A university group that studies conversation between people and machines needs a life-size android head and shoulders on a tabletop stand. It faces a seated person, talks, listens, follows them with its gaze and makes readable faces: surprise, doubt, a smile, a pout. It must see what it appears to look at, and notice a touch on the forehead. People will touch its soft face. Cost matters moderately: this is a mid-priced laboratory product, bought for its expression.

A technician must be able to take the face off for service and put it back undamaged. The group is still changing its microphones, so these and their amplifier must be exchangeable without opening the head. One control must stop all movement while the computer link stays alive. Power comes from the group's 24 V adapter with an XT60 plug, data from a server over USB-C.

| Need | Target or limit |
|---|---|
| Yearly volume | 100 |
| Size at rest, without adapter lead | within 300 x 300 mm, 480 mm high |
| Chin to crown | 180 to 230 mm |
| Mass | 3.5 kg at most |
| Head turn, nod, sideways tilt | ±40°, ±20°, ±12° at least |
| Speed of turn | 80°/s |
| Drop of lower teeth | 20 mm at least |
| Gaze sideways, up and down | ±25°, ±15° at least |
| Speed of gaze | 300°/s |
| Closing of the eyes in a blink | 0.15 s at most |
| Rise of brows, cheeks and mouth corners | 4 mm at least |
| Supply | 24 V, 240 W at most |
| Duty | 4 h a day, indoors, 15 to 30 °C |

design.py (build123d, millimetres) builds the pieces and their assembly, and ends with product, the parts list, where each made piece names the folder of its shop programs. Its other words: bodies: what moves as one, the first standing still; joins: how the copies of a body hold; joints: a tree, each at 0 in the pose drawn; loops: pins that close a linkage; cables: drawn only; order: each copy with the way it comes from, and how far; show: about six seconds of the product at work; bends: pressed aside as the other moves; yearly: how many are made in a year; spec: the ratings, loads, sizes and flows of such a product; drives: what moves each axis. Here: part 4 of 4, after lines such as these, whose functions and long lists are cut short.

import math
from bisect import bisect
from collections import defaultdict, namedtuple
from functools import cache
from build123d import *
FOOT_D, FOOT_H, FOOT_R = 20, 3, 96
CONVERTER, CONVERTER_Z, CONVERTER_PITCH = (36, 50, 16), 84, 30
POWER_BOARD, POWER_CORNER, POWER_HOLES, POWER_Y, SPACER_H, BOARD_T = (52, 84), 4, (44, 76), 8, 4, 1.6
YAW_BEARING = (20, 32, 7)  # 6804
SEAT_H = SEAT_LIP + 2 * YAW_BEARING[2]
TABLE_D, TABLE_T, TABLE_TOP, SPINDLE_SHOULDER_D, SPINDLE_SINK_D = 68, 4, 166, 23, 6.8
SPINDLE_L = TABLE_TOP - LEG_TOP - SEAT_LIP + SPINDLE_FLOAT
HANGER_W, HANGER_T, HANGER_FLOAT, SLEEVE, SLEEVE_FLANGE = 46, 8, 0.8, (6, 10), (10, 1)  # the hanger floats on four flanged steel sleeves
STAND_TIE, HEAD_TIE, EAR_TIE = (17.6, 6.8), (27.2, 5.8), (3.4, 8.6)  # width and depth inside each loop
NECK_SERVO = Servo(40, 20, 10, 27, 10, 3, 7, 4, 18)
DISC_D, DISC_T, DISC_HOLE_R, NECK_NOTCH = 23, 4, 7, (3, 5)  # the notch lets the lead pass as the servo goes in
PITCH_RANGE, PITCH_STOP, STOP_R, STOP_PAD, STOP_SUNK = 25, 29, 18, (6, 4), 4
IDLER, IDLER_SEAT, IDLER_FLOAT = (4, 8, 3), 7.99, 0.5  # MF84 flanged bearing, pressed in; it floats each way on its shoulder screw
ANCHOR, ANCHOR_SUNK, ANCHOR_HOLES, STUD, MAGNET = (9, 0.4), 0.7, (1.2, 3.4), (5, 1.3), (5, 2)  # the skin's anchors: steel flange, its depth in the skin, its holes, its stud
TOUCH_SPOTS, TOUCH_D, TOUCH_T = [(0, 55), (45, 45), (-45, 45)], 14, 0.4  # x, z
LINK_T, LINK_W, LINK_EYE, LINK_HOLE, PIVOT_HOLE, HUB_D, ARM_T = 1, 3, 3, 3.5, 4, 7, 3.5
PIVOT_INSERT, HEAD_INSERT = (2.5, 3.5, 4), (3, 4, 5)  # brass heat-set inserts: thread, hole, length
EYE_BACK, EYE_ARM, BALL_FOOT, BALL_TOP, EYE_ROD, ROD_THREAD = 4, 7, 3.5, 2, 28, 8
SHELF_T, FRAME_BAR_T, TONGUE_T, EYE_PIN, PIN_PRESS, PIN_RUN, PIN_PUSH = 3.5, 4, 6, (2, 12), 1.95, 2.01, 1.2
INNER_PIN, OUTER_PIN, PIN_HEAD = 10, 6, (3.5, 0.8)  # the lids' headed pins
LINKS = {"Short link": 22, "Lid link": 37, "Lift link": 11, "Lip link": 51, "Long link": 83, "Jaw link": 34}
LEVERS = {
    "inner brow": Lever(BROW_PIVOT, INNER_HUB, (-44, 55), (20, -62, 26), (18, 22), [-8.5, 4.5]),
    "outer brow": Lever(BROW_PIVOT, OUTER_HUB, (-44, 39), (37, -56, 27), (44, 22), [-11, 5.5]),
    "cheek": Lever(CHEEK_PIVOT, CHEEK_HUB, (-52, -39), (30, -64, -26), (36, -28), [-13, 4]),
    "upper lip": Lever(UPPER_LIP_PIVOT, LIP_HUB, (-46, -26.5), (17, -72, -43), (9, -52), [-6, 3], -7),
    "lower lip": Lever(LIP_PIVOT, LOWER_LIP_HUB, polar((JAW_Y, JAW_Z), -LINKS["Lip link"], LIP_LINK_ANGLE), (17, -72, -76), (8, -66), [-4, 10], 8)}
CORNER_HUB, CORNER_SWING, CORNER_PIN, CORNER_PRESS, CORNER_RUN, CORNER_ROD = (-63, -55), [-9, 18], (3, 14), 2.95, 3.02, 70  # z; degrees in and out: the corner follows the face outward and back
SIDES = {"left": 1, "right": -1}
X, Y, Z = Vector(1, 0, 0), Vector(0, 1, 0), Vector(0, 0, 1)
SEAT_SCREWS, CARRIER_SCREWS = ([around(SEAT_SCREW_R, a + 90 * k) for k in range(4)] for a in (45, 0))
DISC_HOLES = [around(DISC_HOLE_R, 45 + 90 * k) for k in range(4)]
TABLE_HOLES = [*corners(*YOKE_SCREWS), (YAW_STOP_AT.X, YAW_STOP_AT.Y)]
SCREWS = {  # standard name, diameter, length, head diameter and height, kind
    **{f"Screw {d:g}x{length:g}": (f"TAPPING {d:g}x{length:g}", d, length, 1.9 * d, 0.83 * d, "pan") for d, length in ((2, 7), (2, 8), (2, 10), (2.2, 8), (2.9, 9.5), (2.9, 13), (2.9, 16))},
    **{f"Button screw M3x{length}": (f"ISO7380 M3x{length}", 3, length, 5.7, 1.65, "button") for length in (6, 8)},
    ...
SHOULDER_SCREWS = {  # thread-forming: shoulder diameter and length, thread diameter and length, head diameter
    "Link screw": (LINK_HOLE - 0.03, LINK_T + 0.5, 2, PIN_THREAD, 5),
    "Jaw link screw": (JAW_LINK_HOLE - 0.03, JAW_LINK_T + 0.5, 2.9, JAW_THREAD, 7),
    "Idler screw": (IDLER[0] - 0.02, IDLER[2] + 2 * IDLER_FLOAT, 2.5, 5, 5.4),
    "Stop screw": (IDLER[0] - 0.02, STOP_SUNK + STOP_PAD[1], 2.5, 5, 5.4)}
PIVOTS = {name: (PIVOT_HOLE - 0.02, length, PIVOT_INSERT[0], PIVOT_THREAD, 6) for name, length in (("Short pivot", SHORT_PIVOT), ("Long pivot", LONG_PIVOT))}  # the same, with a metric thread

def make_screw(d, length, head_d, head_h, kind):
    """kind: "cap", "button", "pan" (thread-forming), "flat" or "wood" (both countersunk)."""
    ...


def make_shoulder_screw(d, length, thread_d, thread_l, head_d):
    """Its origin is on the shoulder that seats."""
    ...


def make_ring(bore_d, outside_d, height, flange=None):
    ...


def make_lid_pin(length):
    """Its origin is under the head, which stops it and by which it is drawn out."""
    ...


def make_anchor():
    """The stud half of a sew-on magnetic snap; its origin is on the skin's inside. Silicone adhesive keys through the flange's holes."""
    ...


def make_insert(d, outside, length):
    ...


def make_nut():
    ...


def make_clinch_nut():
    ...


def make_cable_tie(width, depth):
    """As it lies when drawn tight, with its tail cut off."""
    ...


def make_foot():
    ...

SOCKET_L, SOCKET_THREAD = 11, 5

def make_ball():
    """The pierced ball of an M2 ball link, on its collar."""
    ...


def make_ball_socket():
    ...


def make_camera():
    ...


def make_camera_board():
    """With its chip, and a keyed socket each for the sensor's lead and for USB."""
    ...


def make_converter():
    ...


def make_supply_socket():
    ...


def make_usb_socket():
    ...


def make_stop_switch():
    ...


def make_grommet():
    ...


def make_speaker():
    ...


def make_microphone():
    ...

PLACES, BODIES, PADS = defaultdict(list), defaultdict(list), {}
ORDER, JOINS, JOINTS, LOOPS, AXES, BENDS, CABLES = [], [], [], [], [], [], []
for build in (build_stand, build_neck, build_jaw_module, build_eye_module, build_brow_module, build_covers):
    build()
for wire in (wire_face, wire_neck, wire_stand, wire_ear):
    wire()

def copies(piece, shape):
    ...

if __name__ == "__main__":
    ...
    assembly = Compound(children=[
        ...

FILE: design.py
        *copies("Yaw bearing inner ring", make_ring(YAW_BEARING[0], 23.8, YAW_BEARING[2])),  # Yaw bearing inner ring
        *copies("Idler outer ring", make_ring(5.8, *IDLER[1:], flange=(9.2, 0.6))),  # Idler outer ring
        *copies("Idler inner ring", make_ring(IDLER[0], 5.4, IDLER[2])),  # Idler inner ring
        *copies("Ball", make_ball()),  # Ball
        *copies("Ball socket", make_ball_socket()),  # Ball socket
        *copies("Camera", make_camera()),  # Camera
        *copies("Camera board", make_camera_board()),  # Camera board
        *copies("Touch sensor", make_ring(0, TOUCH_D, TOUCH_T)),  # Touch sensor
        *copies("Microphone", make_microphone()),  # Microphone
        *copies("Speaker", make_speaker()),  # Speaker
        *copies("Face converter", make_converter()),  # Face converter
        *copies("Neck converter", make_converter()),  # Neck converter
        *copies("Supply socket", make_supply_socket()),  # Supply socket
        *copies("USB socket", make_usb_socket()),  # USB socket
        *copies("Stop switch", make_stop_switch()),  # Stop switch
        *copies("Grommet", make_grommet()),  # Grommet
        *copies("Foot", make_foot()),  # Foot
        *copies("Stop pad", make_ring(IDLER[0], *STOP_PAD)),  # Stop pad
        *copies("Board spacer", make_ring(3.2, 6, SPACER_H)),  # Board spacer
        *copies("Eye pin", make_ring(0, *EYE_PIN)),  # Eye pin
        *copies("Corner pin", make_ring(0, *CORNER_PIN)),  # Corner pin
        *copies("Inner lid pin", make_lid_pin(INNER_PIN)),  # Inner lid pin
        *copies("Outer lid pin", make_lid_pin(OUTER_PIN)),  # Outer lid pin
        *copies("Anchor", make_anchor()),  # Anchor
        *copies("Magnet", make_ring(0, *MAGNET)),  # Magnet
        *copies("Sleeve", make_ring(3.2, SLEEVE[0], SLEEVE[1] + SLEEVE_FLANGE[1], SLEEVE_FLANGE)),  # Sleeve
        *copies("Insert M3", make_insert(*HEAD_INSERT)),  # Insert M3
        *copies("Insert M2.5", make_insert(*PIVOT_INSERT)),  # Insert M2.5
        *copies("Washer M5", make_ring(5.3, 10, 1)),  # Washer M5
        *copies("Clinch nut M5", make_clinch_nut()),  # Clinch nut M5
        *copies("Nut M2", make_nut()),  # Nut M2
        *copies("Stand cable tie", make_cable_tie(*STAND_TIE)),  # Stand cable tie
        *copies("Head cable tie", make_cable_tie(*HEAD_TIE)),  # Head cable tie
        *copies("Ear cable tie", make_cable_tie(*EAR_TIE)),  # Ear cable tie
        *copies("Link screw", make_shoulder_screw(*SHOULDER_SCREWS["Link screw"])),  # Link screw
        *copies("Jaw link screw", make_shoulder_screw(*SHOULDER_SCREWS["Jaw link screw"])),  # Jaw link screw
        *copies("Short pivot", make_shoulder_screw(*PIVOTS["Short pivot"])),  # Short pivot
        *copies("Long pivot", make_shoulder_screw(*PIVOTS["Long pivot"])),  # Long pivot
        *copies("Idler screw", make_shoulder_screw(*SHOULDER_SCREWS["Idler screw"])),  # Idler screw
        *copies("Stop screw", make_shoulder_screw(*SHOULDER_SCREWS["Stop screw"])),  # Stop screw
        *copies("Screw 2x7", make_screw(*SCREWS["Screw 2x7"][1:])),  # Screw 2x7
        *copies("Screw 2x8", make_screw(*SCREWS["Screw 2x8"][1:])),  # Screw 2x8
        *copies("Screw 2x10", make_screw(*SCREWS["Screw 2x10"][1:])),  # Screw 2x10
        *copies("Screw 2.2x8", make_screw(*SCREWS["Screw 2.2x8"][1:])),  # Screw 2.2x8
        *copies("Screw 2.9x9.5", make_screw(*SCREWS["Screw 2.9x9.5"][1:])),  # Screw 2.9x9.5
        *copies("Screw 2.9x13", make_screw(*SCREWS["Screw 2.9x13"][1:])),  # Screw 2.9x13
        *copies("Screw 2.9x16", make_screw(*SCREWS["Screw 2.9x16"][1:])),  # Screw 2.9x16
        *copies("Button screw M3x6", make_screw(*SCREWS["Button screw M3x6"][1:])),  # Button screw M3x6
        *copies("Button screw M3x8", make_screw(*SCREWS["Button screw M3x8"][1:])),  # Button screw M3x8
        *copies("Cap screw M3x4", make_screw(*SCREWS["Cap screw M3x4"][1:])),  # Cap screw M3x4
        *copies("Cap screw M3x20", make_screw(*SCREWS["Cap screw M3x20"][1:])),  # Cap screw M3x20
        *copies("Cap screw M5x30", make_screw(*SCREWS["Cap screw M5x30"][1:])),  # Cap screw M5x30
        *copies("Flat screw M3x30", make_screw(*SCREWS["Flat screw M3x30"][1:])),  # Flat screw M3x30
        *copies("Wood screw 4x20", make_screw(*SCREWS["Wood screw 4x20"][1:])),  # Wood screw 4x20
    ])


def made(material, finish, *names, **more):
    return {name: {"folder": name.lower().replace(" ", "_"), "material": material, "finish": finish, **more} for name in names}


def bought(what, finish, material, grams, **more):
    return {"bought": what, "finish": finish, "material": material, "grams": grams, **more}


def thread(male, d, pitch, start, end):
    return {"male": male, "d": d, "pitch": pitch, "from": list(start), "to": list(end)}


def rod_threads(length):
    return [thread(True, 2, 0.4, (0, 0, end), (0, 0, abs(end - ROD_THREAD))) for end in (0, length)]


def handed(*kinds):
    return [f"{hand} {kind}".capitalize() for kind in kinds for hand in SIDES]


def both(**moves):
    return {f"{hand} {joint.replace('_', ' ')}": angle for joint, angle in moves.items() for hand in SIDES}


MICRO_UNIT = "micro servo 23x12x27 with horn, metal gears, magnetic sensor, 6 V 0.22 N m"
JAW_UNIT = "serial bus mini servo 35x15x29 with horn, brushless, steel gears, reports position and load, 7.4 V 1.1 N m"
NECK_UNIT = "serial bus servo 40x20x37 with disc horn, 350:1, magnetic encoder, reports position and load, 7.4 V 3.4 N m"
GLOSS, FLESH, BLACK = "#f4f4f2 paint", "#deb092 plastic", "#161618 plastic"

product = {
    "name": "Expressive android head on a stand",
    "yearly": 100,
    "pieces": {
        **made("bamboo", "bamboo", "Base"),
        **made("PA12", GLOSS, "Pedestal", "Hatch", "Shoulder shell", "Rear skull"),
        **made("PA12", BLACK, "Shoulder carrier", "Servo hanger", "Neck cradle", "Jaw base", "Eye base", "Eye bridge", "Brow base", "Eye frame", "Eye carrier"),
        **made("PA12", FLESH, "Face shell", "Jaw", *handed("corner rocker", "mouth corner lever", *(f"{kind} lever" for kind in LEVERS))),  # dyed, so that they cast no shade through the skin
        **made("aluminium 5052-H32", "aluminium", "Column leg"),
        **made("aluminium 5052-H32", "black anodised", "Pitch yoke", "Roll bracket"),
        **made("aluminium 6061-T6", "black anodised", "Neck seat", threads=[thread(False, 3, 0.5, p, p + Z * SEAT_H) for p in SEAT_SCREWS + CARRIER_SCREWS]),
        **made("aluminium 6061-T6", "black anodised", "Spindle", threads=[thread(False, 3, 0.5, (x, y, SPINDLE_L), (x, y, SPINDLE_L - TABLE_T)) for x, y in TABLE_HOLES]),
        **made("stainless steel 304", "stainless steel", *LINKS),
        **made("stainless steel 304", "stainless steel", "Eye rod", threads=rod_threads(EYE_ROD)),
        **made("stainless steel 304", "stainless steel", "Corner rod", threads=rod_threads(CORNER_ROD)),
        **made("resin", "#f2eee6 plastic", "Eyeball", "Teeth"),
        **made("resin", "#4a2a18 plastic", "Iris"),
        **made("resin", FLESH, *handed("upper lid", "lower lid")),
        **made("silicone", FLESH, "Face skin"),  # platinum silicone, Shore 00-30
        **made("FR4", "green", "Power board", "Controller board"),
        **made("FR4", "black", "Ear board"),
        "Neck servo": bought(NECK_UNIT, BLACK, "PA6-GF30", 60),
        "Disc horn": bought(NECK_UNIT, "black anodised", "aluminium 6061-T6", 6, threads=[thread(False, 3, 0.5, p + Z * NECK_SERVO.horn_face, p + Z * (NECK_SERVO.horn_face - DISC_T)) for p in DISC_HOLES]),
        "Micro servo": bought(MICRO_UNIT, "#2b2440 plastic", "ABS", 12.4),
        "Short horn": bought(MICRO_UNIT, "white plastic", "PA6-GF30", 1),
        "Long horn": bought(MICRO_UNIT, "white plastic", "PA6-GF30", 1),
        "Jaw servo": bought(JAW_UNIT, "#8c1c1c plastic", "ABS", 40),
        "Jaw horn": bought(JAW_UNIT, "white plastic", "PA6-GF30", 1.5),
        **{f"Yaw bearing {ring} ring": {"bought": "BEARING 6804"} for ring in ("outer", "inner")},
        **{f"Idler {ring} ring": bought("flanged ball bearing MF84ZZ 4x8x3", "steel", "bearing steel 100Cr6", 0.35) for ring in ("outer", "inner")},
        "Ball": bought("ball link M2", "brass", "brass C360", 0.2),
        "Ball socket": bought("ball link M2", BLACK, "PA6", 0.15, threads=[thread(False, 2, 0.4, X * SOCKET_L, X * (SOCKET_L - SOCKET_THREAD - 0.8))]),
        "Camera": bought("sensor head 8x8 of a split USB camera module, on a micro-coax lead, 0.15 W", "#050506 plastic", "PC", 1),
        "Camera board": bought("bridge board 28x12 of a split USB camera module, 5 V 0.35 W", "green", "FR4", 1),
        "Touch sensor": bought("film force sensor 14 mm", "#c89040 plastic", "PET", 0.1),
        "Microphone": bought("electret microphone in a rubber boot 7x7", BLACK, "ABS", 0.5),
        "Speaker": bought("speaker 28 mm 8 ohm 2 W", BLACK, "ABS", 7),
        **{f"{rail} converter": bought(f"synchronous DC-DC converter 24 V to {rating}", "black anodised", "aluminium 6063-T6", 60, threads=[thread(False, 3, 0.5, Y * y, Y * y - Z * 6) for y in (-CONVERTER_PITCH / 2, CONVERTER_PITCH / 2)])
           for rail, rating in (("Face", "6 V 25 A"), ("Neck", "7.4 V 15 A"))},
        "Supply socket": bought("XT60 panel socket 24 V 30 A", "#e0b020 plastic", "PA6", 6),
        "USB socket": bought("USB-C panel socket", BLACK, "PA6", 4),
        "Stop switch": bought("latching stop switch 24 V 16 A, flange mount", "#c0281e plastic", "PA6", 10),
        "Grommet": bought("rubber grommet 6x4", "black rubber", "rubber", 0.2),
        "Stop pad": bought("rubber bush 4x6x4", "black rubber", "rubber", 0.1),
        "Board spacer": bought("nylon spacer 3.2x6x4", "white plastic", "PA6", 0.1),
        **{name: bought("false eyelash strip", "#1a1210 plastic", "PET", 0.05, flexible=True) for name in handed("lash strip")},
        "Foot": {"bought": f"FOOT {FOOT_D}x{FOOT_H}"},
        "Anchor": bought("stud of a sew-on magnetic snap 9 mm", "nickel", "steel DC01", 0.4),
        "Sleeve": bought("flanged steel spacer sleeve 3.2x6x10", "zinc steel", "free-cutting steel 11SMnPb30", 2.1),
        **{f"{where} lid pin": bought(f"headed pin {EYE_PIN[0]}x{length}, ground h8", "stainless steel", "stainless steel 303", round(0.06 + 0.025 * length, 2)) for where, length in (("Inner", INNER_PIN), ("Outer", OUTER_PIN))},
        "Magnet": {"bought": "MAGNET {}x{}".format(*MAGNET)},
        "Eye pin": {"bought": "ISO2338 {}x{}".format(*EYE_PIN)},
        "Corner pin": {"bought": "ISO2338 {}x{}".format(*CORNER_PIN)},
        **{f"Insert M{d}": {"bought": f"INSERT M{d}x{length}"} for d, _, length in (HEAD_INSERT, PIVOT_INSERT)},
        "Washer M5": {"bought": "ISO7089 M5"},
        "Clinch nut M5": {"bought": "CLINCH M5"},
        "Nut M2": {"bought": "ISO4032 M2"},
        **{name: bought("cable tie 2.5x100", BLACK, "PA6", 0.2, flexible=True) for name in ("Stand cable tie", "Head cable tie", "Ear cable tie")},
        **{name: bought(f"hardened thread-forming shoulder screw {round(d, 1):g}x{length:g}", "zinc steel", "case-hardening steel 16MnCr5", round(0.0062 * (d * d * length + size * size * reach + head * head), 2), threads=[thread(True, size, -0.25 * size, (0, 0, 0), (0, 0, -reach))])
           for name, (d, length, size, reach, head) in SHOULDER_SCREWS.items()},
        **{name: bought(f"low-head shoulder screw {PIVOT_HOLE}x{length}, M{size} with locking patch", "zinc steel", "case-hardening steel 16MnCr5", round(0.0062 * (d * d * length + size * size * reach + head * head), 2), threads=[thread(True, size, 0.45, (0, 0, 0), (0, 0, -reach))])
           for name, (d, length, size, reach, head) in PIVOTS.items()},
        **{name: {"bought": screw[0], **({"finish": "blackened steel"} if name == "Button screw M3x6" else {})} for name, screw in SCREWS.items()},  # those that go into metal have a patch of thread locker
    },
    "bodies": dict(BODIES),
    "joins": JOINS,
    "joints": JOINTS,
    "loops": LOOPS,
    "drives": AXES,
    "bends": BENDS,
    # Rails: an outside adapter gives 24 V 280 W through the XT60 socket to the power board. The stop switch (16 A) cuts both converters; the logic stays on.
    #   6 V 25 A: face converter (7.5 A fuse on its input), silicone twin lead, XT30 plug, controller; 21 micro servos, each behind a resettable fuse
    #     that holds 0.5 A and opens on a stall of 1 A. They take 8.4 A at their rated torque, and 21 A if all start at once. Each returns by a shunt
    #     of 0.1 ohm: the controller takes the pulse from one that draws over 0.6 A for a second, by when it has warmed by 0.5 K.
    #   7.4 V 15 A: neck converter (5 A fuse on its input), silicone twin lead, four-way VH plug, controller; three neck servos and the jaw servo, each
    #     behind a resettable fuse that holds 1.5 A. They take 3 A each when stalled, 12 A in all.
    #   All stalled: (126 + 89 W) / 0.93 + 5 W = 236 W, or 9.8 A from the adapter. The converters' heat goes into the legs, and out by the vents.
    #   5 V 1 A: regulator on the power board (1 A fuse); sound codec, speaker amplifier, ear board, and by the link cable the controller's logic and the cameras.
    # Each servo holds its own driver and position sensor, and has a flat three-wire lead. The face's take a pulse from the controller's two PCA9685.
    #   Those of neck and jaw share a serial bus, and report position and load: after a stop they start from where the head lies, and they give way at a set torque.
    #   With the stop pressed the head is held by their gears' friction, or sinks onto the stops of pitch and roll. There are no brakes and no fans.
    # Cameras (5 V 0.5 W each): a micro-coax lead from the sensor head in the eye to its bridge board, which feeds it, and from there
    #   a USB lead to the controller's hub, which reaches the server by the USB cable and socket. Touch sensors: a twin lead each to the
    #   controller's ADC. Microphones: twisted pair to the ear board, then three wires to the codec on the power board, which also feeds the amplifier.
    #   The link cable carries the codec's USB pair and the state of the stop switch, so no sound signal shares the servos' ground.
    "cables": CABLES,
    "order": ORDER,
    "show": [
        {"move": {"neck yaw": 45, "neck roll": 8, **both(eye_yaw=20, inner_brow=-8, outer_brow=-10)}, "seconds": 1.1},
        {"move": both(upper_lid=38, lower_lid=-10), "seconds": 0.25},
        {"move": both(upper_lid=0, lower_lid=0), "seconds": 0.25},
        {"move": {"neck yaw": -20, "neck roll": 3, "neck pitch": -12, "eye pitch": 10, **both(eye_yaw=-20, inner_brow=4, outer_brow=0)}, "seconds": 1.2},
        {"move": {"neck roll": -8, "neck pitch": 0, **both(inner_brow=0, cheek=-12, upper_lip=-4, corner_lift=-10, mouth_corner=17)}, "seconds": 0.7},
        {"move": {"neck yaw": 0, "neck roll": 0, "neck pitch": 14, "eye pitch": -12, **both(eye_yaw=0, cheek=0, upper_lip=0, corner_lift=0, mouth_corner=0)}, "seconds": 0.9},
        {"move": {"neck pitch": 0, "eye pitch": 0}, "seconds": 0.6},
        *({"move": {"jaw": jaw, **both(lower_lip=lips, upper_lip=-lips, corner_lift=0.8 * jaw, mouth_corner=wide)}, "seconds": 0.3}
          for jaw, lips, wide in ((6, 3, 8), (1, 0, 0), (12, 5, -6), (0, 0, 0))),
    ],
    "spec": {"grams": 3000, "volts": 24, "watts": 240},
}
